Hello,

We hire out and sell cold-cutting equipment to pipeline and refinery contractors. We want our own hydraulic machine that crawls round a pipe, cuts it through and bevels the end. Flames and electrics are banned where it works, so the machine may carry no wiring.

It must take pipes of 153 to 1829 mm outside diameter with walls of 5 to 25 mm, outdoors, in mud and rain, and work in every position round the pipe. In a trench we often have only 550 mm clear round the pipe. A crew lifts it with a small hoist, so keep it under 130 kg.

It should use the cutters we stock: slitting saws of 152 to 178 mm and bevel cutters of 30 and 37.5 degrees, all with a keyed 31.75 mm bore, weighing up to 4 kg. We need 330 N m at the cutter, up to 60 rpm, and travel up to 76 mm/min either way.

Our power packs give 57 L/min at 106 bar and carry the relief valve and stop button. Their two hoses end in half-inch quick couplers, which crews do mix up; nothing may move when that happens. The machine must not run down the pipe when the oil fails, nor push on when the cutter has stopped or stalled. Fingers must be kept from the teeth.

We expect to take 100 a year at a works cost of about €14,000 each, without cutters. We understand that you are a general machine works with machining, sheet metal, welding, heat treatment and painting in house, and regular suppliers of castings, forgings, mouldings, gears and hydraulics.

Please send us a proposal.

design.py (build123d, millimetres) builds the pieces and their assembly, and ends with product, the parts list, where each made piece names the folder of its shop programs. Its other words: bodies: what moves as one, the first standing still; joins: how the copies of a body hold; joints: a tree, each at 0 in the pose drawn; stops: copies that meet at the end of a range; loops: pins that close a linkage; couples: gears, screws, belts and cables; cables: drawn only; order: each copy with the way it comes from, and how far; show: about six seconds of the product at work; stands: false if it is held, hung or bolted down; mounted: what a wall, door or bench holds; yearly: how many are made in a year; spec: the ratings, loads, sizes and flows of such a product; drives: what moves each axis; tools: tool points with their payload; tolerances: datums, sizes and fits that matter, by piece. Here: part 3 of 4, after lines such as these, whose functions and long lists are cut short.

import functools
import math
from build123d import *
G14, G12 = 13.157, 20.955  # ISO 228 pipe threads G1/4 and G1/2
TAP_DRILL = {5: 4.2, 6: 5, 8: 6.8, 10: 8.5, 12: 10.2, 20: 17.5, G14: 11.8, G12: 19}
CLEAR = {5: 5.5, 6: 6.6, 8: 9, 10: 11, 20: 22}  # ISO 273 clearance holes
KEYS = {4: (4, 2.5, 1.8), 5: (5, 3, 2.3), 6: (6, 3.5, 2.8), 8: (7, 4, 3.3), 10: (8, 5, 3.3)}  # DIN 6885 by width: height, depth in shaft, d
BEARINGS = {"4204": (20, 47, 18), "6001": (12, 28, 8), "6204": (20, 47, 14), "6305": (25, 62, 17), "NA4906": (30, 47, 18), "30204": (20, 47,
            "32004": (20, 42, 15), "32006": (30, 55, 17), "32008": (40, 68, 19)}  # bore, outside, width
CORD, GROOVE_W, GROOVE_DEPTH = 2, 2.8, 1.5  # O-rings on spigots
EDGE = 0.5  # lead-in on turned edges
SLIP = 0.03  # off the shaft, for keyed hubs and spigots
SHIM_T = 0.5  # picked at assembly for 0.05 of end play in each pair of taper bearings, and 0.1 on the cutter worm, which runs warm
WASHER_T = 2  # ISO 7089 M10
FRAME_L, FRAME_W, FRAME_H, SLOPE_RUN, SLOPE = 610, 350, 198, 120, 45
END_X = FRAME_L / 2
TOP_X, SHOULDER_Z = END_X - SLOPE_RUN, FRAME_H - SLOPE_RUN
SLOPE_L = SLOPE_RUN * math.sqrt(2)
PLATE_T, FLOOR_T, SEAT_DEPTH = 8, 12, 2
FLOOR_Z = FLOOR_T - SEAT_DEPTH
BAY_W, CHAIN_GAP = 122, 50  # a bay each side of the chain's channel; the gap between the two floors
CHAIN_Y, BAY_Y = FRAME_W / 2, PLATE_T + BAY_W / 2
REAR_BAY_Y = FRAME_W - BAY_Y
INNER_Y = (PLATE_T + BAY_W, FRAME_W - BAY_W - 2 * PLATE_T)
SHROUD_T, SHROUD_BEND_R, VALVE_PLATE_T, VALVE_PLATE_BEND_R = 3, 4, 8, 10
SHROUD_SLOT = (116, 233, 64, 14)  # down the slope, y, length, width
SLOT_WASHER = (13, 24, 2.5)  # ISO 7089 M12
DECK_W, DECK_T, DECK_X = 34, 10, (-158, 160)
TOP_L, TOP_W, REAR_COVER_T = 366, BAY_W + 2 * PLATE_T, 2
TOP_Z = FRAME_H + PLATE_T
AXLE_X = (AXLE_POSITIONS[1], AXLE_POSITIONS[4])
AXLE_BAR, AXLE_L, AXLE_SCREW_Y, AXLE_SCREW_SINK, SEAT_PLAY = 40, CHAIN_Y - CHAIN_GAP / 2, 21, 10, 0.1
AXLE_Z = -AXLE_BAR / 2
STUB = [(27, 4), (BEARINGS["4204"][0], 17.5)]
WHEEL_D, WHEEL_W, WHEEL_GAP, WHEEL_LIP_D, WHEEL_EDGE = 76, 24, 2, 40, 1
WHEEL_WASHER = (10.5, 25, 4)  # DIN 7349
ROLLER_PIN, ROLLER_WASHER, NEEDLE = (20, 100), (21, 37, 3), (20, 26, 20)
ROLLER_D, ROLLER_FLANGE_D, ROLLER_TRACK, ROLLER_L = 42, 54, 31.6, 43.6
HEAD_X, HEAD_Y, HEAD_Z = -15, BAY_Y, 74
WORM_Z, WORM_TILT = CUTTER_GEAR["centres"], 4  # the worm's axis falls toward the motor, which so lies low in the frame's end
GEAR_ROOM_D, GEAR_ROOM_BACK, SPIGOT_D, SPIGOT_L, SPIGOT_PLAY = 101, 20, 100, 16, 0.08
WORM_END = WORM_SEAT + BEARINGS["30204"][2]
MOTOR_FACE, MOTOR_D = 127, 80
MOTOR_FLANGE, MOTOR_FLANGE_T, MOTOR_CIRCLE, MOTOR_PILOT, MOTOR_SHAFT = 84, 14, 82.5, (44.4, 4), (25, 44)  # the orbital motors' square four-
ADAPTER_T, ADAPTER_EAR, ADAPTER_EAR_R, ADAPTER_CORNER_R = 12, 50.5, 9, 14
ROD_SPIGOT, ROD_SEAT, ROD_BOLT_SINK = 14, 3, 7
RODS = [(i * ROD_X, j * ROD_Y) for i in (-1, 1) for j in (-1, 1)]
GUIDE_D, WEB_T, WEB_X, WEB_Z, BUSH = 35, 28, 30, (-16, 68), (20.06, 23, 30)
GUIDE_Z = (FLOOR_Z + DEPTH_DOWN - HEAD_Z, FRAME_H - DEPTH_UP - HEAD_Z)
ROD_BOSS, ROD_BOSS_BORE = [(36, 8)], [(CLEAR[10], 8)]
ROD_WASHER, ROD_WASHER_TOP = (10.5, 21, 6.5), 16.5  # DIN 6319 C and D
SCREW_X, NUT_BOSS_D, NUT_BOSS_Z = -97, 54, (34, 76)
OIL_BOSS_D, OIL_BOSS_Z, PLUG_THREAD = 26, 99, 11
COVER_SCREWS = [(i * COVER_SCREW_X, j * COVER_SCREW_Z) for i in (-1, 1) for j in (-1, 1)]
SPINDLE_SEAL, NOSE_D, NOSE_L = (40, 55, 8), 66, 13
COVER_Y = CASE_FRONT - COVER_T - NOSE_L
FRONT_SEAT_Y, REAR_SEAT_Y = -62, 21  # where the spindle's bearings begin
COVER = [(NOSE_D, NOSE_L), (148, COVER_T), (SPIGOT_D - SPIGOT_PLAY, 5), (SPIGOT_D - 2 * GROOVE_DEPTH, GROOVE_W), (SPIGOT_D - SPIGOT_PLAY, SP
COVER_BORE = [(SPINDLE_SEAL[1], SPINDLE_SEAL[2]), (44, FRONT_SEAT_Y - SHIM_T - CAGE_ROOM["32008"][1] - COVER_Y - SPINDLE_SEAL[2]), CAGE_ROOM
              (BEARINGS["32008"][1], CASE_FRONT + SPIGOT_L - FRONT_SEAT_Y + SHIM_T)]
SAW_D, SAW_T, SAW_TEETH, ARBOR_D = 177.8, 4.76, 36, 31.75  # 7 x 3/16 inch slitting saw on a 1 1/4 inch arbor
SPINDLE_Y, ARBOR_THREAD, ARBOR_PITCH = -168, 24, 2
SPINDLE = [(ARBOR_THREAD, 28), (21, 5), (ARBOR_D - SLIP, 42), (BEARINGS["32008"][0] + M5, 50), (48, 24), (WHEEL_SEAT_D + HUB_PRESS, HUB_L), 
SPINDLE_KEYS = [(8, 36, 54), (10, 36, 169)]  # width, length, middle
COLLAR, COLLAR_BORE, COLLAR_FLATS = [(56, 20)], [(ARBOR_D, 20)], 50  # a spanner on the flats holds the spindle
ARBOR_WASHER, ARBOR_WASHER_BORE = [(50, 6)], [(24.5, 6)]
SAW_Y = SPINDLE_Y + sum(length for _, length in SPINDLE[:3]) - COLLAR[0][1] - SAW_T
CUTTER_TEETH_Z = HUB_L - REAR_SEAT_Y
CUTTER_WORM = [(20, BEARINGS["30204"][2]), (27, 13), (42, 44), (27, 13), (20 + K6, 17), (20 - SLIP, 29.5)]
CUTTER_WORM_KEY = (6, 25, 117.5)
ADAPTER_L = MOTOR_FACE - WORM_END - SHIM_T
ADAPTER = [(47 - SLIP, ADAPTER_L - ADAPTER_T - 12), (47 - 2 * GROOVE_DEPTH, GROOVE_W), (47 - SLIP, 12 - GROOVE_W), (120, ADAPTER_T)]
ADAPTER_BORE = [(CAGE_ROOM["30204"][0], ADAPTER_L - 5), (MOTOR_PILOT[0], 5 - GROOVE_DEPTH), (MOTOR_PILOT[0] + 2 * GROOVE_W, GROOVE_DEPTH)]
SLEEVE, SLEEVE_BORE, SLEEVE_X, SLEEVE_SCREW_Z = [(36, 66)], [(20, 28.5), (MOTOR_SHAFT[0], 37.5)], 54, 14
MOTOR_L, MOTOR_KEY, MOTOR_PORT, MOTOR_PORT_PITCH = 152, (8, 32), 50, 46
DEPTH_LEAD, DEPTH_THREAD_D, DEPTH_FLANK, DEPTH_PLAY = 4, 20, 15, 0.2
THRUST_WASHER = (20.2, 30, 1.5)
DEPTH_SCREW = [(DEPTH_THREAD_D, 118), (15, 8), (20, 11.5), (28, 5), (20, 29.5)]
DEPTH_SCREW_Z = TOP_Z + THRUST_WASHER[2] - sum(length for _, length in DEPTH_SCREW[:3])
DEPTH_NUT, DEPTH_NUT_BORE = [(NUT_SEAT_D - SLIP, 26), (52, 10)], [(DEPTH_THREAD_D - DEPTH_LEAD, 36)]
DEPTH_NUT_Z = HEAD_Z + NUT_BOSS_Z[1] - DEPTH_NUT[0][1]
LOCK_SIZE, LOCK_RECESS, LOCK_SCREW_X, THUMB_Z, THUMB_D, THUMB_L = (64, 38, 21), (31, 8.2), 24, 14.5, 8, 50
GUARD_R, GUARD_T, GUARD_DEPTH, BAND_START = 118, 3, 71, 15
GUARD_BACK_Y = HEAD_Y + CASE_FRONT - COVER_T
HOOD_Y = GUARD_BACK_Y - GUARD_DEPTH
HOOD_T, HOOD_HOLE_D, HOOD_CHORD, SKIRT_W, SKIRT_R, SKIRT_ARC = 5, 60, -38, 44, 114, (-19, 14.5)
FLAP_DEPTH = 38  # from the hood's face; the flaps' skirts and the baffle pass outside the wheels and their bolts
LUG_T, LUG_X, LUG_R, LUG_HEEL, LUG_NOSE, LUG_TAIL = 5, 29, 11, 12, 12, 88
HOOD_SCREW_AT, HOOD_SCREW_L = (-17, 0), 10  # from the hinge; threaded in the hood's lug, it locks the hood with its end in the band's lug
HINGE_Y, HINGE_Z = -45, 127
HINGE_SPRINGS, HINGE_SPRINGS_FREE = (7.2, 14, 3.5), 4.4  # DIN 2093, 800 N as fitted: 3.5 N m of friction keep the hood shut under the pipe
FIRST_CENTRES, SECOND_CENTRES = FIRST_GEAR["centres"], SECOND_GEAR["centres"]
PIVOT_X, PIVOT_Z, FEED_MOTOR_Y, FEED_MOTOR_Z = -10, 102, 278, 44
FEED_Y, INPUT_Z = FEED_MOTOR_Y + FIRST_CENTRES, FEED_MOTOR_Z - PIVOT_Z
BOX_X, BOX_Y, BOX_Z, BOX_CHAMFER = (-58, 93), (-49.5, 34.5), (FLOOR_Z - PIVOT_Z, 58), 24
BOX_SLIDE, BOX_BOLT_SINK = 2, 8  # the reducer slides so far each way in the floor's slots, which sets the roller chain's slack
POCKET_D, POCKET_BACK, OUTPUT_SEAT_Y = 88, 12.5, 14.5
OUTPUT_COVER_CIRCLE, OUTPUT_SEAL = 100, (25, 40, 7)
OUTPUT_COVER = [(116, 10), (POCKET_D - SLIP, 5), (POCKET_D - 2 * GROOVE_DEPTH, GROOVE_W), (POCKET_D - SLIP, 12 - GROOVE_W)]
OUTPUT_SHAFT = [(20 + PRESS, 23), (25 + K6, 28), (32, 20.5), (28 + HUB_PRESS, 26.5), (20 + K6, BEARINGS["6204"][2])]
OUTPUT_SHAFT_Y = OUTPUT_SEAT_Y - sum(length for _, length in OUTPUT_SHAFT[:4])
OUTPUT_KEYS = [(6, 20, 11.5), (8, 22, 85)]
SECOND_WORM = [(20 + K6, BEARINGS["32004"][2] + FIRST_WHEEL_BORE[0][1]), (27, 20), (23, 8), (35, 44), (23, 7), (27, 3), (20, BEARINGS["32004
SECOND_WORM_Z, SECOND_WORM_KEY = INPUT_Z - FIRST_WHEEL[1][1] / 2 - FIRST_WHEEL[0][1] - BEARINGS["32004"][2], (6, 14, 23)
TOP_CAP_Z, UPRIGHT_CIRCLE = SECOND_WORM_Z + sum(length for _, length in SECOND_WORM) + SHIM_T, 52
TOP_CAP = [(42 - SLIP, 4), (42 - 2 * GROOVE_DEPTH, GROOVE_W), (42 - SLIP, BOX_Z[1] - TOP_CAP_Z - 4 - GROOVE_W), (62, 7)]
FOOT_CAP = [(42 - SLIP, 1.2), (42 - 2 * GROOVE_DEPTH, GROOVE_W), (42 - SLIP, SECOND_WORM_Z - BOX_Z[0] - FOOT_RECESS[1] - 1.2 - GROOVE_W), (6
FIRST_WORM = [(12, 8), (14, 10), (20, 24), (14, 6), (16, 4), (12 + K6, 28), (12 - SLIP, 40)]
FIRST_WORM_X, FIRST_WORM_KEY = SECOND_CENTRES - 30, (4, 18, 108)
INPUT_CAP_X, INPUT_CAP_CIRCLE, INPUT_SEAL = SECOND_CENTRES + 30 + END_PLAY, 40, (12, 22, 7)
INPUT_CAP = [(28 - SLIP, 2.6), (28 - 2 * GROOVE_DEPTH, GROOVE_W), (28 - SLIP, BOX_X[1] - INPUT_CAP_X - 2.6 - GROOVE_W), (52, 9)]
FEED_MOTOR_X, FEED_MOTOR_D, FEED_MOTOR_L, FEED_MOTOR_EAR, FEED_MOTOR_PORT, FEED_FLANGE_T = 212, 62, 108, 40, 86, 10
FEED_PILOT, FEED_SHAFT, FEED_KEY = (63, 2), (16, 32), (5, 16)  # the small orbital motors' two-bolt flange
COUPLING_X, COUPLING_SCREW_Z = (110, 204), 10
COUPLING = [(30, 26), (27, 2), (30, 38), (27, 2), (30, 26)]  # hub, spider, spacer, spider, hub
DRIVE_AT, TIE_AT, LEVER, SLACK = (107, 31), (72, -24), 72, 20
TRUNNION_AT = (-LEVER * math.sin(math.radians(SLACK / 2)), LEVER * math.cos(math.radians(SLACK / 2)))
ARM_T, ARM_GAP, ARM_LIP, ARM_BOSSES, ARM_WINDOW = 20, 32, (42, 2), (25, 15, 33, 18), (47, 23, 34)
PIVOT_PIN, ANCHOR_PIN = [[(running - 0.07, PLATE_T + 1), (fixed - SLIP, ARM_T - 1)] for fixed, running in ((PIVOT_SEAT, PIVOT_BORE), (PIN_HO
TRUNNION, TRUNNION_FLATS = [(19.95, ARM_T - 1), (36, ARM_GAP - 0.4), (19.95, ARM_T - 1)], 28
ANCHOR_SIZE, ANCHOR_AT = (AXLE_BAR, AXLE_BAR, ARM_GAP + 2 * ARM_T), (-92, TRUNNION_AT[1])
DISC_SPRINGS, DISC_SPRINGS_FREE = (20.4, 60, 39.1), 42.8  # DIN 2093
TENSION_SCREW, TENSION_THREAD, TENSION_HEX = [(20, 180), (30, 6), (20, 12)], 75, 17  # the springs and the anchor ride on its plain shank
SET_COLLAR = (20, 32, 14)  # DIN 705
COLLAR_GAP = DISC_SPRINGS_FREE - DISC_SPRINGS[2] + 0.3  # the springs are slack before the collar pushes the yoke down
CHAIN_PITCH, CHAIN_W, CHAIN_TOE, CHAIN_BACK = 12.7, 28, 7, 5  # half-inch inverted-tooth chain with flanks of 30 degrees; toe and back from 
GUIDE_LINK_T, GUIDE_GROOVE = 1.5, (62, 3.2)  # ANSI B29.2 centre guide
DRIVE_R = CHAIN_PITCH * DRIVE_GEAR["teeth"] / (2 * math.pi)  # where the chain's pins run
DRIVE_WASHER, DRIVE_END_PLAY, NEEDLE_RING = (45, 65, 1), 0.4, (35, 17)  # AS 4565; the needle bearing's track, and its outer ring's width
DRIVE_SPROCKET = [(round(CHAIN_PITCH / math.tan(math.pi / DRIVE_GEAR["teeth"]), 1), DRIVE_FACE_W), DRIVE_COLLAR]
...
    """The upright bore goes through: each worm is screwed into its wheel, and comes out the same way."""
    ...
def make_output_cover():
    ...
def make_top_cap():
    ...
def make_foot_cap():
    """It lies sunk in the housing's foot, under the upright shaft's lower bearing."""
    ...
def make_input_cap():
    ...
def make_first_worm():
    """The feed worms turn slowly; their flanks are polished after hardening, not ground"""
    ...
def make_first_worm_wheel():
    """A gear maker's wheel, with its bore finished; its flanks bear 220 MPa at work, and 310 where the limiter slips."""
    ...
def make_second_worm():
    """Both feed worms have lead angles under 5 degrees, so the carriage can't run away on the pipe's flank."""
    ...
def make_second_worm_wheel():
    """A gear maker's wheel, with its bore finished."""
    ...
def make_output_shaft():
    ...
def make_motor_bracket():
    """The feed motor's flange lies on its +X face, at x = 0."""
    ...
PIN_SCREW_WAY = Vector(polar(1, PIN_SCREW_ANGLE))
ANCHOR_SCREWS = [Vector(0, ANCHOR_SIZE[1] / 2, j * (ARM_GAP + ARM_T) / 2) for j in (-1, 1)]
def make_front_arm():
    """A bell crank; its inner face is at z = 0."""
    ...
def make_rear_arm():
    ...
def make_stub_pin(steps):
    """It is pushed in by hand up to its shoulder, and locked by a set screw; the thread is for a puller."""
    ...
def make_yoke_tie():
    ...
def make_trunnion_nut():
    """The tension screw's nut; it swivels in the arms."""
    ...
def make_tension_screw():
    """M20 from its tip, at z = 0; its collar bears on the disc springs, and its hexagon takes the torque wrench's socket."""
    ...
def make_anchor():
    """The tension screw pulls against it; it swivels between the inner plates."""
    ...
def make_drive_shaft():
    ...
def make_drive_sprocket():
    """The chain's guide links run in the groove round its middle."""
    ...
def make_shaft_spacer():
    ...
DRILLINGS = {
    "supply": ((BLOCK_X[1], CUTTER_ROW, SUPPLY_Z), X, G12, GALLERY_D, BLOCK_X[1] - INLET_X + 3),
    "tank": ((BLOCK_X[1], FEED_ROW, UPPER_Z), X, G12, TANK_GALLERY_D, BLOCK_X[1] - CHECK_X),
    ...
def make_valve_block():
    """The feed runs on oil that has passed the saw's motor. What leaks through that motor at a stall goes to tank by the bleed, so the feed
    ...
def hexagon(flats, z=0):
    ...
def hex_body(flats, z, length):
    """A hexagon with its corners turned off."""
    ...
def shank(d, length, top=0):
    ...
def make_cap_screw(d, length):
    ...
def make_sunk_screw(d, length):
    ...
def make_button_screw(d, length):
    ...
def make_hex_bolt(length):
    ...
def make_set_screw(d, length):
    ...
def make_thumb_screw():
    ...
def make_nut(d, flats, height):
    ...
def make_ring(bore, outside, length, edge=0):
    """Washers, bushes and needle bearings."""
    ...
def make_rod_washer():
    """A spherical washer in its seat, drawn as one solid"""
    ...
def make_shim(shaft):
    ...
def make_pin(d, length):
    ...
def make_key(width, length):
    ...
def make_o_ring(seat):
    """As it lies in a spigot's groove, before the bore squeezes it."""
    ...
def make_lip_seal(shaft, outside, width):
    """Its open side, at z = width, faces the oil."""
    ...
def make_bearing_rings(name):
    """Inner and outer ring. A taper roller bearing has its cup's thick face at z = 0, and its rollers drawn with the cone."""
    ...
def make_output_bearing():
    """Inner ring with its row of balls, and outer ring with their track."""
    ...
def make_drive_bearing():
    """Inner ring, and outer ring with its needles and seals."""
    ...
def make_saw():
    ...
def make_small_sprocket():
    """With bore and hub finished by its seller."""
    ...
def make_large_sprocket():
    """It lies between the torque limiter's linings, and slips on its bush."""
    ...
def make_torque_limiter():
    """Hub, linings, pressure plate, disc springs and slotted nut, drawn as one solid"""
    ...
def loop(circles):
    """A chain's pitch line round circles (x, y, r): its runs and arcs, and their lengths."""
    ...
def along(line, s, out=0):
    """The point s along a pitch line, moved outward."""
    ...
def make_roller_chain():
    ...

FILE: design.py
def make_wrap_chain():
    """Round the pipe, under a roller, over the drive sprocket and under the other roller; toothed inside, with guide links down its middle, and laced on its back."""
    rollers = [(x, AXLE_Z, -ROLLER_D / 2 - CHAIN_BACK) for x in AXLE_X]
    line = loop([rollers[1], (PIVOT_X + DRIVE_AT[0], PIVOT_Z + DRIVE_AT[1], DRIVE_R), rollers[0], (PIPE_X, PIPE_Z, PIPE_R + CHAIN_TOE)])
    count = 2 * round(sum(line[1]) / CHAIN_PITCH / 2)
    pitch = sum(line[1]) / count
    onto = Vector(along(line, line[1][0])) - Vector(PIVOT_X + DRIVE_AT[0], PIVOT_Z + DRIVE_AT[1])
    first = line[1][0] + CHAIN_PITCH / 2 - DRIVE_R * math.atan2(onto.Y, onto.X)
    root = DRIVE_SPROCKET[0][0] / 2 - DRIVE_R + 0.05

    def row(shape):
        return [along(line, first + pitch * (k + at), out) for k in range(count) for at, out in shape]

    with BuildPart() as part:
        with BuildSketch(Plane.XY.offset(-CHAIN_W / 2)):
            add(outline(row([(-0.32, CHAIN_BACK - 0.1), (0.32, CHAIN_BACK - 0.1), (0.5, CHAIN_BACK - 2.4)])))
            add(outline(row([(-0.37, root), (-0.08, -CHAIN_TOE), (0.08, -CHAIN_TOE), (0.37, root)])), mode=Mode.SUBTRACT)
        extrude(amount=CHAIN_W, dir=Z, clean=False)
        with BuildSketch(Plane.XY.offset(-GUIDE_LINK_T / 2)):
            add(outline(row([(0, 1)])))
            add(outline(row([(0, 1 - CHAIN_TOE)])), mode=Mode.SUBTRACT)
        extrude(amount=GUIDE_LINK_T, dir=Z, clean=False)
    return part.part


def make_pipe():
    with BuildPart() as part:
        revolve(half_section([(2 * PIPE_R, PIPE_Y[1] - PIPE_Y[0])], [(2 * (PIPE_R - PIPE_WALL), PIPE_Y[1] - PIPE_Y[0])], 0), Axis.Z)
        extrude(sector(PIPE_R - 2 * PIPE_WALL, PIPE_R + 1, *KERF_ARC).moved(Pos(0, 0, HEAD_Y + SAW_Y - PIPE_Y[0] - 0.2)), SAW_T + 0.4, dir=Z, mode=Mode.SUBTRACT)
    return part.part


SET_COLLAR_SCREW = mouth((SET_COLLAR[1] / 2, 0, SET_COLLAR[2] / 2), X)


def make_set_collar():
    with BuildPart() as part:
        add(make_ring(SET_COLLAR[0] + SLIP, *SET_COLLAR[1:], EDGE))
        with Locations(SET_COLLAR_SCREW):
            bored(6, SET_COLLAR[1] / 2)
    return part.part


def make_disc_springs(bore, outside, height, cone):
    """Four sets, set against each other, so that both ends bear at the bore; drawn as one solid at its fitted length"""
    step, notch = height / 4, (outside - bore) / 5
    with BuildPart() as part:
        revolve(outline([(bore / 2, 0), (outside / 2, cone), (outside / 2, 2 * step - cone), (outside / 2 - notch, 2 * step), (outside / 2, 2 * step + cone), (outside / 2, height - cone),
                         (bore / 2 + notch, height), (bore / 2, height), *[point for z in (3 * step, step) for point in ((bore / 2, z + cone), (bore / 2 + notch, z), (bore / 2, z - cone))]], Plane.XZ), Axis.Z)
    return part.part


CUTTER_PAD, FEED_PAD = MOTOR_D / 2 + 1, FEED_MOTOR_D / 2 + 1
CUTTER_PORTS = [((i * MOTOR_PORT_PITCH / 2, CUTTER_PAD, MOTOR_PORT), Y) for i in (1, -1)]
FEED_PORTS = [((FEED_PAD, 0, FEED_MOTOR_PORT), X), ((0, -FEED_PAD, FEED_MOTOR_PORT), -Y)]


def orbital_motor(d, length, flange, flange_t, pilot, holes, hole_d, pads, ports, size, shaft_d):
    """The case of an orbital motor, flange at z = 0: housing, gear set and a bolted end cover."""
    with BuildPart() as part:
        revolve(half_section([(d, length - 42), (d - 3, 1.5), (d, 5), (d - 3, 1.5), (d, 18), (d - 3, 1.5), (d, 14.5)], edge=1), Axis.Z)
        extrude(flange, flange_t, dir=Z)
        Cylinder((pilot[0] - SLIP) / 2, pilot[1], align=HANGING)
        for (x0, x1, y0, y1), z, long in pads:
            extrude(window(x0, x1, y0, y1, 3).moved(Pos(0, 0, z)), long / 2, both=True)
        with Locations(*holes):
            Cylinder(hole_d / 2, flange_t + 2, align=UPRIGHT, mode=Mode.SUBTRACT)
        with Locations(*[mouth(*port) for port in ports]):
            bored(size, PORT_DEPTH[size] + 1)
        with Locations((0, 0, length)):
            with PolarLocations(0.35 * d, 7):
                Cylinder(0.085 * d, 0.09 * d, align=UPRIGHT)
            Cylinder(0.11 * d, 3, align=UPRIGHT)
        with BuildSketch(Plane.XY.offset(length + 2)):
            with PolarLocations(0.35 * d, 7):
                RegularPolygon(0.05 * d, 6, major_radius=False)
        extrude(amount=d, mode=Mode.SUBTRACT)
        with Locations((0, 0, 2 * flange_t)):
            bored(shaft_d + 0.1, 2 * flange_t + pilot[1])
    return part.part


def make_cutter_motor():
    pads = [((-MOTOR_D / 2 + 2, MOTOR_D / 2 - 2, 0, CUTTER_PAD), MOTOR_PORT, 36)]
    flange = window(*[way * MOTOR_FLANGE / 2 for way in (-1, 1, -1, 1)], 10)
    return orbital_motor(MOTOR_D, MOTOR_L, flange, MOTOR_FLANGE_T, MOTOR_PILOT, MOTOR_SCREWS, 10, pads, CUTTER_PORTS, G12, MOTOR_SHAFT[0])


def make_feed_motor():
    """Its G3/8 ports are drawn with their G1/4 bushes in"""
    pads = [((0, FEED_PAD, -11, 11), FEED_MOTOR_PORT, 22), ((-11, 11, -FEED_PAD, 0), FEED_MOTOR_PORT, 22)]
    flange, holes = two_bolt_flange(FEED_PILOT[0] + 2, FEED_MOTOR_EAR, 8), [(0, j * FEED_MOTOR_EAR) for j in (-1, 1)]
    return orbital_motor(FEED_MOTOR_D, FEED_MOTOR_L, flange, FEED_FLANGE_T, FEED_PILOT, holes, CLEAR[8], pads, FEED_PORTS, G14, FEED_SHAFT[0])


def make_motor_shaft(d, length, inside, key):
    """With its key."""
    with BuildPart() as part:
        with Locations((0, 0, -length)):
            Cylinder((d - SLIP) / 2, length + inside, align=UPRIGHT)
        with Locations((d / 2 - KEYS[key[0]][1], 0, 3 - length)):
            Box(KEYS[key[0]][0], key[0] - 0.02, key[1], align=(Align.MIN, Align.CENTER, Align.MIN))
    return part.part


COUPLING_SCREW = mouth((0, -COUPLING[0][0] / 2, COUPLING_SCREW_Z), -Y)


def make_feed_coupling():
    """One hub is screwed fast to the worm; the other slides on the motor's key when the reducer is moved."""
    near, far = PIVOT_X + FIRST_WORM_X + reach(FIRST_WORM) - COUPLING_X[0] + 0.5, COUPLING_X[1] - FEED_MOTOR_X + FEED_SHAFT[1] + BOX_SLIDE + 0.5
    with BuildPart() as part:
        revolve(half_section(COUPLING, [(12, near), (0, reach(COUPLING) - near)]), Axis.Z)
        with Locations((0, 0, reach(COUPLING))):
            bored(FEED_SHAFT[0], far)
        with Locations(COUPLING_SCREW):
            bored(6, COUPLING[0][0] / 2)
        extrude(keyway(12, FIRST_WORM_KEY[0]), near, dir=Z, mode=Mode.SUBTRACT)
        extrude(keyway(FEED_SHAFT[0], FEED_KEY[0]).moved(Pos(0, 0, reach(COUPLING))), far, dir=-Z, mode=Mode.SUBTRACT)
    return part.part


# Fittings begin at the shoulder that seats, z = 0, and run up from it; their threads are ISO 228.
def make_plug():
    with BuildPart() as part:
        revolve(outline([(0, 5), (9, 5), (9, 0)] + shank(G14, FITTINGS[G14]["thread"]), Plane.XZ), Axis.Z)
        extrude(hexagon(6, 5), -6, mode=Mode.SUBTRACT)
    return part.part


def make_relief_plug():
    """A spring holds its valve shut under its cap; these aren't drawn"""
    with BuildPart() as part:
        revolve(outline([(0, 12), (6, 12), (7, 11), (7, 0)] + shank(G14, FITTINGS[G14]["thread"]), Plane.XZ), Axis.Z)
        add(hex_body(16, 0, 6))
    return part.part


def make_check_valve():
    """A screw-in insert, whose nose seals on the end of its tapping hole. Its ball and spring aren't drawn"""
    with BuildPart() as part:
        Cylinder(G14 / 2, FITTINGS[G14]["thread"], align=HANGING)
        Cylinder((TAP_DRILL[G14] - SLIP) / 2, pilot_depth(G14, PORT_DEPTH[G14]), align=HANGING)
        Hole(FEED_GALLERY_D / 2 - 0.5)
        extrude(hexagon(6), -4, mode=Mode.SUBTRACT)
    return part.part


def make_bleed_orifice():
    with BuildPart() as part:
        add(make_set_screw(5, BLEED_L))
        Hole(BLEED_D / 2)
    return part.part


def make_back_pressure_valve():
    """A relief cartridge: oil enters its nose, and leaves by the ports in its neck. Its poppet and spring aren't drawn"""
    thread_l, port_z = FITTINGS[G12]["thread"], UPPER_Z - BLOCK_H
    with BuildPart() as part:
        Cylinder(G12 / 2, thread_l, align=HANGING)
        Cylinder((CARTRIDGE_NOSE[0] - SLIP) / 2, CARTRIDGE_NOSE[1], align=HANGING)
        add(hex_body(24, 0, 10))
        add(hex_body(13, 10, 6))
        with Locations(mouth((0, 0, -CARTRIDGE_NOSE[1]), -Z)):
            bored(GALLERY_D, CARTRIDGE_NOSE[1] + port_z + GALLERY_D / 2 + 1)
        with Locations(mouth((0, 0, port_z), X)):
            Cylinder(GALLERY_D / 2 - 0.5, G12, mode=Mode.SUBTRACT)
    return part.part


def make_nipple(size):
    f = FITTINGS[size]
    with BuildPart() as part:
        with Locations((0, 0, -f["thread"])):
            Cylinder(size / 2, f["nipple"] + 2 * f["thread"], align=UPRIGHT)
        add(hex_body(f["flats"], 0, f["nipple"]))
        Hole(f["bore"] / 2)
    return part.part


def locking_length(size):
    return 2 * FITTINGS[size]["lock"] + 1


def make_locking_nipple(size):
    """It is turned in its port until the valve that it carries stands right; a nut over an O-ring then locks and seals it."""
    f = FITTINGS[size]
    with BuildPart() as part:
        with Locations((0, 0, -f["thread"])):
            Cylinder(size / 2, locking_length(size) + 2 * f["thread"], align=UPRIGHT)
        for z in (0, locking_length(size) - f["lock"]):
            add(hex_body(f["flats"], z, f["lock"]))
        Hole(f["bore"] / 2)
    return part.part


def make_swivel():
    f = FITTINGS[G12]
    with BuildPart() as part:
        Cylinder(G12 / 2, f["thread"], align=HANGING)
        Cylinder(f["flats"] / 2 - 1, SWIVEL_L, align=UPRIGHT)
        add(hex_body(f["flats"], 0, 5))
        add(hex_body(f["flats"], 8, SWIVEL_L - 8))
        Hole(f["bore"] / 2)
        with Locations((0, 0, SWIVEL_L)):
            bored(G12, f["thread"] + 1)
    return part.part


def elbow_end(size, angle=90):
    """The second shoulder of an elbow, whose leg leans toward +X."""
    r = FITTINGS[size]["reach"]
    return Pos(0, 0, r) * Rot(0, angle, 0) * Pos(0, 0, r)

def make_elbow(size, angle=90):
    f = FITTINGS[size]
    legs = [Rot(180, 0, 0), elbow_end(size, angle)]
    with BuildPart() as part:
        with Locations((0, 0, f["reach"])):
            Box(*[f["flats"] - 4] * 3)
        fillet(part.edges(), 3)
        with Locations(*legs):
            Cylinder(size / 2, f["thread"], align=UPRIGHT)
            Cylinder(f["flats"] / 2 - 3, f["reach"], align=HANGING)
        for leg in legs:
            add(hex_body(f["flats"] - 2, -0.28 * f["reach"], 0.28 * f["reach"]).moved(leg))
        with Locations(*[leg * Pos(0, 0, f["thread"]) for leg in legs]):
            bored(f["bore"], f["thread"] + f["reach"] + 1)
    return part.part


def hose_end_length(size):
    return FITTINGS[size]["nut"] + FITTINGS[size]["ferrule"][1]


def make_hose_end(size):
    """A swivel nut and a crimped ferrule."""
    f = FITTINGS[size]
    with BuildPart() as part:
        revolve(half_section([(f["flats"] - 5, f["nut"] + 3), (f["ferrule"][0], f["ferrule"][1] - 3)], edge=1), Axis.Z)
        add(hex_body(f["flats"], 0, f["nut"]))
        Hole(f["bore"] / 2)
        Cylinder(size / 2, f["thread"] + 1, align=UPRIGHT, mode=Mode.SUBTRACT)
    return part.part


COUPLER = [(25, 8), (30, 20), (38, 4), (34, 3), (38, 4), (23, 21)]


def make_quick_coupler():
    """The male half of a half-inch screw-to-connect coupler."""
    with BuildPart() as part:
        revolve(half_section(COUPLER, edge=0.8), Axis.Z)
        Cylinder(G12 / 2, FITTINGS[G12]["thread"], align=HANGING)
        add(hex_body(30, 8, 16))
        Hole(FITTINGS[G12]["bore"] / 2)
    return part.part


STEM_D, STEM_DEPTH, BALL_VALVE_TOP = 10, 12, 28
STEM_COLLAR = (12, 3)  # it keeps a stem in its valve against the pressure


def stem(depth, play=0):
    """A valve's stem below z = 0, or with play its seat."""
    with BuildPart() as part:
        Cylinder((STEM_D + play) / 2, depth, align=HANGING)
        with Locations((0, 0, -depth)):
            Cylinder((STEM_COLLAR[0] + play) / 2, STEM_COLLAR[1] + play, align=UPRIGHT)
    return part.part


def make_ball_valve():
    """A high-pressure ball valve, its stem along Z."""
    with BuildPart() as part:
        Box(*BALL_VALVE_BODY)
        chamfer(part.edges(), 1)
        Cylinder(11, BALL_VALVE_TOP, align=UPRIGHT)
        for way in (X, -X):
            add(hex_body(30, BALL_VALVE_BODY[0] / 2, (BALL_VALVE_L - BALL_VALVE_BODY[0]) / 2).moved(mouth((0, 0, 0), way)))
        with Locations(*[mouth(way * BALL_VALVE_L / 2, way) for way in (X, -X)]):
            bored(G12, PORT_DEPTH[G12])
            bored(FITTINGS[G12]["bore"], BALL_VALVE_L)
        with Locations((0, 0, BALL_VALVE_TOP)):
            add(stem(STEM_DEPTH, 0.1), mode=Mode.SUBTRACT)
    return part.part


FEED_VALVE_FOOT = (70, 40, 12)


def make_feed_valve():
    """A rotary 4/3 valve that sits on the block's four ports: forward, stop, reverse. Its body is"""
    with BuildPart() as part:
        extrude(window(*[way * size / 2 for size in FEED_VALVE_FOOT[:2] for way in (-1, 1)], 3), FEED_VALVE_FOOT[2])
        revolve(half_section([(38, FEED_VALVE_H - 6), (22, 6)], edge=1), Axis.Z)
        with Locations(*[(x - FEED_VALVE_X, y - FEED_ROW) for x, y in FEED_VALVE_SCREWS]):
            Hole(CLEAR[5] / 2)
        with Locations(*[(x - FEED_VALVE_X, 0) for x in (FEED_P_X, FEED_A_X, FEED_B_X, FEED_T_X)]):
            Cylinder(FEED_GALLERY_D / 2, FEED_VALVE_FOOT[2] - 3, align=UPRIGHT, mode=Mode.SUBTRACT)
        with Locations((0, 0, FEED_VALVE_H)):
            add(stem(STEM_DEPTH, 0.1), mode=Mode.SUBTRACT)
    return part.part


def make_lever(length):
    """A valve's stem and cranked lever, which points along +X, with the washer and screw that hold it."""
    with BuildPart() as part:
        add(stem(STEM_DEPTH))
        revolve(half_section([(STEM_D, 1), (21, 8), (15, 1.5)]), Axis.Z)
        add(hex_body(8, 10.5, 3.5))
        extrude(outline([(6, 2), (11, 2), (25, 12), (length, 12), (length, 17), (23, 17), (9, 8), (6, 8)], Plane.XZ), 5, both=True)
        with Locations((length, 0, 14.5)):
            Sphere(7)
    return part.part


def knob_place(size):
    t = THROTTLES[size]
    return Pos(t["body"] / 2 + t["neck"][1], 0, t["length"] / 2) * Rot(0, 90, 0)


def make_throttle(size):
    """An in-line flow valve along Z, its neck toward +X."""
    t = THROTTLES[size]
    with BuildPart() as part:
        with Locations((0, 0, t["length"] / 2)):
            Box(t["body"], t["body"], 0.72 * t["length"])
        chamfer(part.edges(), 1.5)
        Cylinder(t["body"] / 2 - 0.5, t["length"], align=UPRIGHT)
        with Locations(knob_place(size)):
            Cylinder(t["neck"][0] / 2, t["neck"][1] + 1, align=HANGING)
            add(stem(t["neck"][1], 0.1), mode=Mode.SUBTRACT)
        with Locations(mouth((0, 0, 0), -Z), (0, 0, t["length"])):
            bored(size, PORT_DEPTH[size])
            bored(FITTINGS[size]["bore"], t["length"])
    return part.part


def make_knob(size):
    d, height = THROTTLES[size]["knob"]
    with BuildPart() as part:
        add(stem(THROTTLES[size]["neck"][1]))
        revolve(half_section([(STEM_D, 0.5), (0.78 * d, 0.2 * height), (d, 0.8 * height)], edge=1), Axis.Z)
        with Locations((0, 0, 0.5 + 0.2 * height)):
            with PolarLocations(0.54 * d, 10):
                Cylinder(0.1 * d, height, align=UPRIGHT, mode=Mode.SUBTRACT)
        add(hex_body(round(0.27 * d), 0.5 + height, 4))
    return part.part


# ================================================================ places
def at(point, way=Z, side=None):
    """A place on the machine: the piece's Z along way, its X along side."""
    return Plane(origin=Vector(point) + Z * LIFT, x_dir=side, z_dir=way).location


def up(z):
    return Pos(0, 0, z)


def key_place(steps, key):
    return key_floor(steps, key).location


def plate_at(y):
    return at((0, y + PLATE_T, 0), -Y, X)


FLIP = Rot(180, 0, 0)
DOWN_SLOPE, OUT_OF_SLOPE = Vector(1, 0, -1).normalized(), Vector(1, 0, 1).normalized()
BLOCK = at((END_X, 0, SHOULDER_Z), OUT_OF_SLOPE, DOWN_SLOPE)
SHROUD = at((-END_X, CHAIN_Y, SHOULDER_Z), -DOWN_SLOPE, -OUT_OF_SLOPE)
SLOT_SCREW = SHROUD * Pos(SHROUD_SLOT[0] - SLOPE_L, CHAIN_Y - SHROUD_SLOT[1])  # the screw in the shroud's slot
FLOORS = [at((0, y, -SEAT_DEPTH), Z, X) for y in (BAY_Y, REAR_BAY_Y)]
TOPS = [at((0, y, FRAME_H), Z, X) for y in (BAY_Y, REAR_BAY_Y)]
AXLE_ENDS = [at((x, y, AXLE_Z), way, -Z) for x in AXLE_X for y, way in ((0, -Y), (FRAME_W, Y))]
ROLLERS = [at((x, CHAIN_Y, AXLE_Z), Y, X) for x in AXLE_X]

HEAD_AT = Vector(HEAD_X, HEAD_Y, HEAD_Z)
HOUSING = at(HEAD_AT, Z, X)
COVER_AXIS, SPINDLE_AXIS, WORM_AXIS = at(HEAD_AT, Y, X), at(HEAD_AT, Y, WORM_UP), at(HEAD_AT + WORM_UP * WORM_Z, WORM_WAY, -WORM_UP)
MOTOR = HOUSING * on_worm(MOTOR_FACE)
DEPTH_AXIS = at((HEAD_X + SCREW_X, HEAD_Y, 0), Z, X)
THUMB = DEPTH_AXIS * mouth((0, DEPTH_THREAD_D / 2 + THUMB_L, TOP_Z + THUMB_Z), Y)
GUARD, HOOD = at((HEAD_X, GUARD_BACK_Y, HEAD_Z), -Y, X), at((HEAD_X, HOOD_Y, HEAD_Z), -Y, X)
HINGE = at((HEAD_X, HINGE_Y, HEAD_Z + HINGE_Z), X, Y)
HINGE_ENDS = [HINGE * turn for turn in (Location(), FLIP)]
HOOD_SCREW = HINGE * Pos(*HOOD_SCREW_AT, LUG_X + 2 * LUG_T)

REDUCER_AT = Vector(PIVOT_X, FEED_Y, PIVOT_Z)
REDUCER, OUTPUT_AXIS = at(REDUCER_AT, Z, X), at(REDUCER_AT, Y, X)
UPRIGHT_AXIS = at(REDUCER_AT + X * SECOND_CENTRES, Z, -X)
INPUT_AXIS = at((PIVOT_X, FEED_MOTOR_Y, FEED_MOTOR_Z), X, -Y)
FEED_MOTOR = at((FEED_MOTOR_X, FEED_MOTOR_Y, FEED_MOTOR_Z), X, Z)

YOKE = at((PIVOT_X, CHAIN_Y, PIVOT_Z), -Y, X)
YOKE_SIDES = [Location(), FLIP]
DRIVE_AXIS = at((PIVOT_X + DRIVE_AT[0], 0, PIVOT_Z + DRIVE_AT[1]), Y, X)
TRUNNION_AXIS = YOKE * Pos(*TRUNNION_AT)
ANCHOR = YOKE * Pos(*ANCHOR_AT)
COLLAR_SEAT = at((PIVOT_X + ANCHOR_AT[0] + ANCHOR_SIZE[0] / 2 + COLLAR_GAP, CHAIN_Y, PIVOT_Z + ANCHOR_AT[1]), X, Z)
SPRING_SEAT = ANCHOR * mouth((-ANCHOR_SIZE[0] / 2, 0, 0), -X)
TENSION_TIP = SPRING_SEAT * up(ROLLER_WASHER[2] + DISC_SPRINGS[2] - TENSION_SCREW[0][1])
COUPLING_END = INPUT_AXIS * up(COUPLING_X[0] - PIVOT_X)
PIN_SCREW_L = 10
PIVOT_SCREW_R, ANCHOR_SCREW_R = [pin[1][0] / 2 + PIN_SCREW_L for pin in (PIVOT_PIN, ANCHOR_PIN)]
PIN_SCREWS = [YOKE * mouth(PIN_SCREW_WAY * PIVOT_SCREW_R + Z * j * (ARM_GAP + ARM_T) / 2, PIN_SCREW_WAY) for j in (1, -1)] + [ANCHOR * mouth((0, ANCHOR_SCREW_R, point.Z), Y) for point in ANCHOR_SCREWS[::-1]]


def port(name, side):
    """A port of the valve block; side turns the fitting in it, and is given on the machine."""
    place = BLOCK * mouth(*DRILLINGS[name][:2])
    return Plane(place.position, x_dir=side, z_dir=place.z_axis.direction).location


def motor_port(motor, hole, side):
    place = motor * mouth(*hole)
    return Plane(place.position, x_dir=side, z_dir=place.z_axis.direction).location


LARGE, SMALL = FITTINGS[G12], FITTINGS[G14]
SWIVELS = [port("to cutter valve", -DOWN_SLOPE), port("from cutter valve", DOWN_SLOPE), motor_port(MOTOR, CUTTER_PORTS[0], Z.rotate(Axis.Y, MOTOR_ELBOW_LEAN))]
ELBOWS = [place * up(SWIVEL_L) for place in SWIVELS] + [port("from cutter motor", Z.rotate(Axis.Y, BLOCK_ELBOW_LEAN))]
CUTTER_VALVE = BLOCK * Pos((INLET_X + OUTLET_X) / 2, CUTTER_ROW, BLOCK_H + SWIVEL_L + LARGE["reach"])
FEED_VALVE = BLOCK * Pos(FEED_VALVE_X, FEED_ROW, BLOCK_H)
CARTRIDGE = port("back-pressure valve", DOWN_SLOPE)
CUTTER_THROTTLE = port("to cutter motor", Z.rotate(Axis.Y, 10)) * up(locking_length(G12))
NIPPLES = [CUTTER_THROTTLE * up(THROTTLES[G12]["length"]), motor_port(MOTOR, CUTTER_PORTS[1], Z)]
HOSE_ENDS = [ELBOWS[3] * elbow_end(G12), ELBOWS[2] * elbow_end(G12), *[nipple * up(LARGE["nipple"]) for nipple in NIPPLES]]
FEED_THROTTLE = port("line B", X) * up(locking_length(G14))
SMALL_NIPPLES = [FEED_THROTTLE * up(THROTTLES[G14]["length"]), port("line A", X)]
SMALL_ELBOW = motor_port(FEED_MOTOR, FEED_PORTS[1], OUT_OF_SLOPE)
HALF_ELBOW = motor_port(FEED_MOTOR, FEED_PORTS[0], X.rotate(Axis.Z, 25))
SMALL_HOSE_ENDS = [SMALL_NIPPLES[1] * up(SMALL["nipple"]), HALF_ELBOW * elbow_end(G14, 45), SMALL_NIPPLES[0] * up(SMALL["nipple"]), SMALL_ELBOW * elbow_end(G14)]
CUTTER_LEVER, FEED_LEVER = CUTTER_VALVE * up(BALL_VALVE_TOP), FEED_VALVE * up(FEED_VALVE_H) * Rot(0, 0, 90)  # at stop, the feed lever points away from the cutter's
CUTTER_KNOB, FEED_KNOB = CUTTER_THROTTLE * knob_place(G12), FEED_THROTTLE * knob_place(G14)

if __name__ == "__main__":
    deck, block, wheel, roller, rod, boss = make_deck(), make_axle_block(), make_wheel(), make_chain_roller(), make_guide_rod(), make_rod_boss()
    collar, hood_skirt, flap, flap_skirt, band_lug, hood_lug = make_saw_collar(), make_hood_skirt(), make_flap(), make_flap_skirt(), make_band_lug(), make_hood_lug()
    rings = {name: make_bearing_rings(name) for name in BEARINGS} | {"6305": make_output_bearing(), "NA4906": make_drive_bearing()}
    cap, sunk, washer, o_ring = functools.cache(make_cap_screw), functools.cache(make_sunk_screw), make_ring(10.5, 20, WASHER_T), make_o_ring
    bolt, button, flap_screw, set_screw, lock_nut = make_hex_bolt(20), make_button_screw(10, 12), make_button_screw(5, 8), make_set_screw(6, 6), make_nut(6, 10, 7)
    drive_washer, wheel_washer, roller_washer, thrust_washer = make_ring(*DRIVE_WASHER), make_ring(*WHEEL_WASHER), make_ring(*ROLLER_WASHER), make_ring(*THRUST_WASHER)
    roller_pin, needle, bush = make_pin(*ROLLER_PIN), make_ring(NEEDLE[0] + SLIP, *NEEDLE[1:], EDGE), make_ring(*BUSH, 0.3)
    pivot_pin, anchor_pin, pin_seats = make_stub_pin(PIVOT_PIN), make_stub_pin(ANCHOR_PIN), [turn * up(CHAIN_Y - INNER_Y[0]) * FLIP for turn in YOKE_SIDES]
    plug, swivel, elbow, coupler, pin_screw = make_plug(), make_swivel(), make_elbow(G12), make_quick_coupler(), make_set_screw(6, PIN_SCREW_L)
    nipple, small_nipple, hose_end, small_hose_end, rod_washer = make_nipple(G12), make_nipple(G14), make_hose_end(G12), make_hose_end(G14), make_rod_washer()
    worm_seats = [WORM_AXIS * up(-WORM_END), WORM_AXIS * up(WORM_END) * FLIP]
    upright_seats = [UPRIGHT_AXIS * up(SECOND_WORM_Z), UPRIGHT_AXIS * up(TOP_CAP_Z - SHIM_T) * FLIP]
    input_seats = [INPUT_AXIS * up(FIRST_WORM_X + z) for z in (0, reach(FIRST_WORM, 5))]
    drive_seats = [DRIVE_AXIS * up(DRIVE_SHAFT_Y + z) for z in (0, reach(DRIVE_SHAFT, 2) + reach(DRIVE_SPROCKET))]
    rear_seat = SPINDLE_AXIS * up(REAR_SEAT_Y + BEARINGS["32006"][2]) * FLIP
    spindle, cutter_worm, output_shaft = SPINDLE_AXIS * up(SPINDLE_Y), WORM_AXIS * up(-WORM_END), OUTPUT_AXIS * up(OUTPUT_SHAFT_Y)
    second_worm, first_worm, drive_shaft = UPRIGHT_AXIS * up(SECOND_WORM_Z), INPUT_AXIS * up(FIRST_WORM_X), DRIVE_AXIS * up(DRIVE_SHAFT_Y)
    output_cover, top_cap, input_cap = OUTPUT_AXIS * up(BOX_Y[0] - OUTPUT_COVER[0][1]), UPRIGHT_AXIS * up(TOP_CAP_Z), INPUT_AXIS * up(INPUT_CAP_X)
    foot_cap = UPRIGHT_AXIS * up(SECOND_WORM_Z) * FLIP
    cover, adapter = COVER_AXIS * up(COVER_Y), MOTOR * up(-ADAPTER_L)
    flap_sides = [up(HOOD_T), up(HOOD_T + GUARD_T) * Rot(0, 180, 0)]
    assembly = Compound(children=[
        at((PIPE_X, PIPE_Y[0], PIPE_Z), Y, Z) * make_pipe(),  # Pipe-1
        at((0, CHAIN_Y, 0), -Y, X) * make_wrap_chain(),  # Wrap chain-1
        plate_at(0) * make_front_plate(),  # Front plate-1
        plate_at(INNER_Y[0]) * make_front_inner_plate(),  # Front inner plate-1
        plate_at(INNER_Y[1]) * make_rear_inner_plate(),  # Rear inner plate-1
        plate_at(FRAME_W - PLATE_T) * make_rear_plate(),  # Rear plate-1
        FLOORS[0] * make_front_floor(),  # Front floor-1
        FLOORS[1] * make_rear_floor(),  # Rear floor-1
        SHROUD * make_shroud(),  # Shroud-1
        *[SLOT_SCREW * up(z) * make_ring(*SLOT_WASHER) for z in (0, -SHROUD_T - SLOT_WASHER[2])],  # Slot washer
        SLOT_SCREW * up(SLOT_WASHER[2]) * cap(12, 25),  # Slot screw-1
        SLOT_SCREW * up(-SHROUD_T - SLOT_WASHER[2]) * FLIP * make_nut(12, 18, 10.8),  # Slot nut-1
        BLOCK * make_valve_plate(),  # Valve plate-1
        *[top * Pos(x, 0, -DECK_T) * deck for top in TOPS for x in DECK_X],  # Deck
        TOPS[0] * make_top_plate(),  # Top plate-1
        TOPS[1] * make_rear_cover(),  # Rear cover-1
        *[TOPS[0] * Pos(x, y, PLATE_T) * washer for x, y in TOP_HOLES],  # Top washer
        *[TOPS[0] * Pos(x, y, PLATE_T + WASHER_T) * cap(10, 20) for x, y in TOP_HOLES],  # Top screw
        *[TOPS[1] * Pos(x, y, REAR_COVER_T) * button for x, y in TOP_HOLES if y],  # Rear cover screw

        *[end * block for end in AXLE_ENDS],  # Axle block
        *[end * mouth((AXLE_BAR / 2 - AXLE_SCREW_SINK, 0, z), X) * cap(10, 40) for end in AXLE_ENDS for z in AXLE_SCREWS_Z],  # Axle screw
        *[end * up(WHEEL_GAP) * wheel for end in AXLE_ENDS],  # Wheel
        *[end * up(STUB[0][1]) * rings["4204"][0] for end in AXLE_ENDS],  # Wheel bearing inner
        *[end * up(STUB[0][1]) * rings["4204"][1] for end in AXLE_ENDS],  # Wheel bearing outer
        *[end * up(STUB[0][1] + BEARINGS["4204"][2]) * wheel_washer for end in AXLE_ENDS],  # Wheel washer
        *[end * up(STUB[0][1] + BEARINGS["4204"][2] + WHEEL_WASHER[2]) * bolt for end in AXLE_ENDS],  # Wheel bolt with thread lock
        *[place * up(-ROLLER_PIN[1] / 2) * roller_pin for place in ROLLERS],  # Roller pin
        *[place * up(-ROLLER_L / 2) * roller for place in ROLLERS],  # Chain roller
        *[place * turn * up(EDGE) * needle for place in ROLLERS for turn in YOKE_SIDES],  # Needle bearing
        *[place * turn * up(-CHAIN_GAP / 2) * roller_washer for place in ROLLERS for turn in YOKE_SIDES],  # Roller washer

        *[FLOORS[0] * Pos(x, y, FLOOR_T - ROD_SEAT) * rod for x, y in ROD_HOLES],  # Guide rod
        *[FLOORS[0] * Pos(x, y, SEAT_DEPTH) * FLIP * sunk(10, 25) for x, y in ROD_HOLES[:2]],  # Rod foot screw
        *[FLOORS[0] * Pos(x, y, ROD_BOLT_SINK) * FLIP * washer for x, y in ROD_HOLES[2:]],  # Rod foot washer
        *[FLOORS[0] * Pos(x, y, ROD_BOLT_SINK - WASHER_T) * FLIP * bolt for x, y in ROD_HOLES[2:]],  # Rod foot bolt
        *[TOPS[0] * Pos(x, y, PLATE_T) * boss for x, y in ROD_HOLES],  # Rod boss
        *[TOPS[0] * Pos(x, y, PLATE_T + reach(ROD_BOSS)) * rod_washer for x, y in ROD_HOLES],  # Rod washer
        *[TOPS[0] * Pos(x, y, PLATE_T + reach(ROD_BOSS) + ROD_WASHER[2]) * cap(10, 30) for x, y in ROD_HOLES],  # Rod screw
        DEPTH_AXIS * up(DEPTH_SCREW_Z) * make_depth_screw(),  # Depth screw-1
        *[DEPTH_AXIS * up(TOP_Z + z) * thrust_washer for z in (0, THRUST_WASHER[2] + DEPTH_SCREW[3][1])],  # Thrust washer
        DEPTH_AXIS * up(TOP_Z) * make_depth_lock(),  # Depth lock-1
        *[DEPTH_AXIS * Pos(x, y, TOP_Z + LOCK_SIZE[2] - LOCK_SCREW_SINK) * cap(6, 20) for x, y in LOCK_HOLES],  # Lock screw
        THUMB * make_thumb_screw(),  # Thumb screw-1

        HOUSING * make_cutter_housing(),  # Cutter housing-1
        *[HOUSING * Pos(x, y, z) * bush for z in (GUIDE_Z[0] + 1, GUIDE_Z[1] - BUSH[2] - 1) for x, y in RODS],  # Guide bush
        DEPTH_AXIS * up(DEPTH_NUT_Z) * make_depth_nut(),  # Depth nut-1
        *[DEPTH_AXIS * Pos(x, y, DEPTH_NUT_Z + reach(DEPTH_NUT)) * cap(6, 20) for x, y in NUT_SCREWS],  # Nut screw
        HOUSING * up(OIL_BOSS_Z) * make_relief_plug(),  # Relief plug-1
        *[place * plug for place in (HOUSING * LEVEL_SEAT, REDUCER * Pos(*FEED_PLUG_AT, BOX_Z[1]), port("cutter gallery", Y), port("return gallery", Y))],  # Plug
        cutter_worm * make_cutter_worm(),  # Cutter worm-1
        *[seat * rings["30204"][0] for seat in worm_seats],  # Worm bearing cone
        *[seat * rings["30204"][1] for seat in worm_seats],  # Worm bearing cup
        cutter_worm * key_place(CUTTER_WORM, CUTTER_WORM_KEY) * make_key(*CUTTER_WORM_KEY[:2]),  # Worm key-1
        adapter * make_motor_adapter(),  # Motor adapter-1
        adapter * up(-SHIM_T) * make_shim("Worm"),  # Worm shim-1
        *[adapter * up(z) * o_ring(BEARINGS["30204"][1]) for z in (ADAPTER[0][1] + GROOVE_W / 2, reach(ADAPTER_BORE, 2) + CORD / 2)],  # Adapter O-ring
        *[MOTOR * Pos(x, y, 0) * cap(8, 25) for x, y in ADAPTER_SCREWS],  # Adapter screw
        WORM_AXIS * up(SLEEVE_X) * make_coupling_sleeve(),  # Coupling sleeve-1
        WORM_AXIS * mouth((0, (SLEEVE_BORE[0][0] - SLIP) / 2 + 6, SLEEVE_X + SLEEVE_SCREW_Z), Y) * set_screw,  # Set screw-1
        MOTOR * make_cutter_motor(),  # Cutter motor-1
        MOTOR * make_motor_shaft(*MOTOR_SHAFT, 2 * MOTOR_FLANGE_T, MOTOR_KEY),  # Cutter motor shaft-1
        *[MOTOR * Pos(x, y, -ADAPTER_T) * FLIP * sunk(10, 25) for x, y in MOTOR_SCREWS],  # Cutter motor screw
        spindle * make_spindle(),  # Spindle-1
        spindle * key_place(SPINDLE, SPINDLE_KEYS[0]) * make_key(*SPINDLE_KEYS[0][:2]),  # Arbor key-1
        spindle * key_place(SPINDLE, SPINDLE_KEYS[1]) * make_key(*SPINDLE_KEYS[1][:2]),  # Cutter wheel key-1
        SPINDLE_AXIS * up(-CUTTER_TEETH_Z) * make_cutter_worm_wheel(),  # Cutter worm wheel-1
        SPINDLE_AXIS * up(FRONT_SEAT_Y) * rings["32008"][0],  # Front bearing cone-1
        SPINDLE_AXIS * up(FRONT_SEAT_Y) * rings["32008"][1],  # Front bearing cup-1
        rear_seat * rings["32006"][0],  # Rear bearing cone-1
        rear_seat * rings["32006"][1],  # Rear bearing cup-1
        cover * make_spindle_cover(),  # Spindle cover-1
        cover * up(reach(COVER_BORE, 3)) * make_shim("Spindle"),  # Spindle shim-1
        cover * up(reach(COVER, 3) + GROOVE_W / 2) * o_ring(SPIGOT_D),  # Cover O-ring-1
        cover * make_lip_seal(*SPINDLE_SEAL),  # Spindle seal-1
        *[GUARD * Pos(x, y, GUARD_T) * cap(8, 25) for x, y in COVER_SCREWS],  # Cover screw
        *[SPINDLE_AXIS * up(SAW_Y + y) * collar for y in (SAW_T, -reach(COLLAR))],  # Saw collar
        SPINDLE_AXIS * up(SAW_Y) * make_saw(),  # Saw-1

        SPINDLE_AXIS * up(SAW_Y - reach(COLLAR)) * FLIP * make_arbor_washer(),  # Arbor washer-1
        SPINDLE_AXIS * up(SAW_Y - reach(COLLAR) - reach(ARBOR_WASHER)) * FLIP * make_nut(ARBOR_THREAD, 36, 21.5),  # Arbor nut-1

        GUARD * make_guard_back(),  # Guard back-1
        GUARD * make_guard_band(),  # Guard band-1
        GUARD * up(GUARD_DEPTH - FLAP_DEPTH) * make_guard_baffle(),  # Guard baffle-1
        *[HINGE * up(x) * band_lug for x in (LUG_X, -LUG_X - LUG_T)],  # Band lug
        HOOD * make_hood_face(),  # Hood face-1
        *[HOOD * side * hood_skirt for side in (up(-SKIRT_W), Rot(0, 180, 0))],  # Hood skirt
        *[HINGE * up(x) * hood_lug for x in (LUG_X + LUG_T, -LUG_X - 2 * LUG_T)],  # Hood lug
        *[end * up(LUG_X) * FLIP * cap(6, 25) for end in HINGE_ENDS],  # Hinge screw
        *[end * up(LUG_X + 2 * LUG_T) * make_disc_springs(*HINGE_SPRINGS, 0.075) for end in HINGE_ENDS],  # Hinge springs
        *[end * up(LUG_X + 2 * LUG_T + HINGE_SPRINGS[2]) * lock_nut for end in HINGE_ENDS],  # Hinge nut
        HOOD_SCREW * cap(6, HOOD_SCREW_L),  # Hood screw with locking patch-1
        *[HOOD * side * flap for side in flap_sides],  # Flap
        *[HOOD * side * flap_skirt for side in (up(-FLAP_DEPTH), up(HOOD_T) * Rot(0, 180, 0))],  # Flap skirt
        *[HOOD * Pos(x, y, HOOD_T + GUARD_T) * flap_screw for x, y in FLAP_SCREW_AT],  # Flap screw with locking patch

        REDUCER * make_reducer_housing(),  # Reducer housing-1
        *[FLOORS[1] * Pos(x, y, BOX_BOLT_SINK) * FLIP * washer for x, y in REDUCER_HOLES],  # Reducer washer
        *[FLOORS[1] * Pos(x, y, BOX_BOLT_SINK - WASHER_T) * FLIP * make_hex_bolt(25) for x, y in REDUCER_HOLES],  # Reducer bolt
        *[FLOORS[1] * Pos(x, y, 0) * FLIP * sunk(8, 25) for x, y in BRACKET_HOLES],  # Floor screw
        first_worm * make_first_worm(),  # First worm-1
        first_worm * key_place(FIRST_WORM, FIRST_WORM_KEY) * make_key(*FIRST_WORM_KEY[:2]),  # Coupling key-1
        *[seat * rings["6001"][0] for seat in input_seats],  # Input bearing inner
        *[seat * rings["6001"][1] for seat in input_seats],  # Input bearing outer
        input_cap * make_input_cap(),  # Input cap-1
        input_cap * up(INPUT_CAP[0][1] + GROOVE_W / 2) * o_ring(BEARINGS["6001"][1]),  # Input O-ring-1
        input_cap * up(reach(INPUT_CAP)) * FLIP * make_lip_seal(*INPUT_SEAL),  # Input seal-1
        *[input_cap * Pos(x, y, reach(INPUT_CAP)) * cap(5, 16) for x, y in INPUT_CAP_SCREWS],  # Input cap screw
        second_worm * make_second_worm(),  # Second worm-1
        second_worm * key_place(SECOND_WORM, SECOND_WORM_KEY) * make_key(*SECOND_WORM_KEY[:2]),  # First wheel key-1
        second_worm * up(BEARINGS["32004"][2]) * make_first_worm_wheel(),  # First worm wheel-1
        *[seat * rings["32004"][0] for seat in upright_seats],  # Upright bearing cone
        *[seat * rings["32004"][1] for seat in upright_seats],  # Upright bearing cup
        top_cap * make_top_cap(),  # Top cap-1
        top_cap * up(-SHIM_T) * make_shim("Upright"),  # Upright shim-1
        *[top_cap * Pos(x, y, reach(TOP_CAP)) * cap(5, 16) for x, y in UPRIGHT_SCREWS],  # Top cap screw
        foot_cap * make_foot_cap(),  # Foot cap-1
        *[foot_cap * Pos(x, y, reach(FOOT_CAP)) * sunk(5, 12) for x, y in UPRIGHT_SCREWS],  # Foot cap screw
        *[place * up(steps[0][1] + GROOVE_W / 2) * o_ring(BEARINGS["32004"][1]) for place, steps in ((top_cap, TOP_CAP), (foot_cap, FOOT_CAP))],  # Upright O-ring
        output_shaft * make_output_shaft(),  # Output shaft-1
        output_shaft * key_place(OUTPUT_SHAFT, OUTPUT_KEYS[0]) * make_key(*OUTPUT_KEYS[0][:2]),  # Small sprocket key-1
        output_shaft * key_place(OUTPUT_SHAFT, OUTPUT_KEYS[1]) * make_key(*OUTPUT_KEYS[1][:2]),  # Second wheel key-1
        output_shaft * up(reach(OUTPUT_SHAFT, 3)) * make_second_worm_wheel(),  # Second worm wheel-1
        OUTPUT_AXIS * up(BOX_Y[0]) * rings["6305"][0],  # Output bearing inner-1
        OUTPUT_AXIS * up(BOX_Y[0]) * rings["6305"][1],  # Output bearing outer-1
        OUTPUT_AXIS * up(OUTPUT_SEAT_Y) * rings["6204"][0],  # Back bearing inner-1
        OUTPUT_AXIS * up(OUTPUT_SEAT_Y) * rings["6204"][1],  # Back bearing outer-1
        output_cover * make_output_cover(),  # Output cover-1
        output_cover * up(reach(OUTPUT_COVER, 2) + GROOVE_W / 2) * o_ring(POCKET_D),  # Output O-ring-1
        output_cover * make_lip_seal(*OUTPUT_SEAL),  # Output seal-1
        *[output_cover * Pos(x, y, OUTPUT_COVER_SINK) * FLIP * cap(6, 16) for x, y in OUTPUT_COVER_SCREWS],  # Output cover screw
        output_shaft * make_small_sprocket(),  # Small sprocket-1
        COUPLING_END * make_feed_coupling(),  # Feed coupling-1
        COUPLING_END * COUPLING_SCREW * up((FIRST_WORM[-1][0] - COUPLING[0][0]) / 2 + 6) * set_screw,  # Set screw-3
        at((FEED_MOTOR_X, FEED_MOTOR_Y, FLOOR_Z), Z, X) * make_motor_bracket(),  # Motor bracket-1
        FEED_MOTOR * make_feed_motor(),  # Feed motor-1
        INPUT_AXIS * up(FEED_MOTOR_X - PIVOT_X) * make_motor_shaft(*FEED_SHAFT, 2 * FEED_FLANGE_T, FEED_KEY),  # Feed motor shaft-1
        *[FEED_MOTOR * Pos(0, j * FEED_MOTOR_EAR, FEED_FLANGE_T) * cap(8, 25) for j in (-1, 1)],  # Feed motor screw

        YOKE * up(ARM_GAP / 2) * make_front_arm(),  # Front arm-1
        YOKE * up(-ARM_GAP / 2) * make_rear_arm(),  # Rear arm-1
        YOKE * Pos(*TIE_AT, -ARM_GAP / 2) * make_yoke_tie(),  # Yoke tie-1
        *[YOKE * Pos(*TIE_AT) * turn * up(ARM_GAP / 2 + ARM_T) * sunk(10, 30) for turn in YOKE_SIDES],  # Tie screw
        *[YOKE * place * pivot_pin for place in pin_seats],  # Pivot pin
        *[ANCHOR * place * anchor_pin for place in pin_seats],  # Anchor pin
        *[place * pin_screw for place in PIN_SCREWS],  # Pin screw with thread lock
        TRUNNION_AXIS * up(-reach(TRUNNION) / 2) * make_trunnion_nut(),  # Trunnion nut-1
        ANCHOR * make_anchor(),  # Anchor-1
        COLLAR_SEAT * make_set_collar(),  # Set collar-1
        COLLAR_SEAT * SET_COLLAR_SCREW * set_screw,  # Set screw-2
        SPRING_SEAT * roller_washer,  # Tension washer-1
        SPRING_SEAT * up(ROLLER_WASHER[2]) * make_disc_springs(*DISC_SPRINGS, 0.3),  # Disc springs-1
        TENSION_TIP * make_tension_screw(),  # Tension screw-1
        drive_shaft * make_drive_shaft(),  # Drive shaft-1
        drive_shaft * key_place(DRIVE_SHAFT, DRIVE_SPROCKET_KEY) * make_key(*DRIVE_SPROCKET_KEY[:2]),  # Drive sprocket key-1
        drive_shaft * key_place(DRIVE_SHAFT, LIMITER_KEY) * make_key(*LIMITER_KEY[:2]),  # Limiter key-1
        drive_shaft * up(reach(DRIVE_SHAFT, 2)) * make_drive_sprocket(),  # Drive sprocket-1
        *[seat * rings["NA4906"][0] for seat in drive_seats],  # Drive bearing inner
        *[seat * rings["NA4906"][1] for seat in drive_seats],  # Drive bearing outer
        *[YOKE * Pos(*DRIVE_AT) * turn * up(ARM_GAP / 2 - DRIVE_WASHER[2]) * drive_washer for turn in YOKE_SIDES],  # Drive washer
        DRIVE_AXIS * up(SPACER_Y) * make_shaft_spacer(),  # Shaft spacer-1
        DRIVE_AXIS * up(SPROCKET_Y) * make_torque_limiter(),  # Torque limiter-1
        DRIVE_AXIS * up(SPROCKET_Y) * make_large_sprocket(),  # Large sprocket-1
        DRIVE_AXIS * up(SPROCKET_Y + reach(LIMITER)) * make_ring(*END_WASHER),  # End washer-1
        DRIVE_AXIS * up(SPROCKET_Y + reach(LIMITER) + END_WASHER[2]) * cap(10, 20),  # End screw with thread lock-1
        YOKE * up(CHAIN_Y - ROLLER_CHAIN_Y) * make_roller_chain(),  # Roller chain-1

        BLOCK * make_valve_block(),  # Valve block-1
        *[BLOCK * Pos(x, y, BLOCK_H - BLOCK_SCREW_SINK) * cap(8, 60) for x, y in BLOCK_SCREWS],  # Block screw
        CARTRIDGE * make_back_pressure_valve(),  # Back-pressure valve-1
        port("check valve", Y) * make_check_valve(),  # Check valve-1
        port("bleed", Y) * up(-EDGE) * make_bleed_orifice(),  # Bleed orifice with thread lock-1
        *[port(name, Y) * coupler for name in ("supply", "tank")],  # Quick coupler
        *[place * swivel for place in SWIVELS],  # Swivel adapter
        *[place * elbow for place in ELBOWS],  # Elbow
        CUTTER_VALVE * make_ball_valve(),  # Cutter valve-1
        CUTTER_LEVER * make_lever(LEVER_L),  # Cutter lever-1
        FEED_VALVE * make_feed_valve(),  # Feed valve-1
        FEED_LEVER * make_lever(0.8 * LEVER_L),  # Feed lever-1
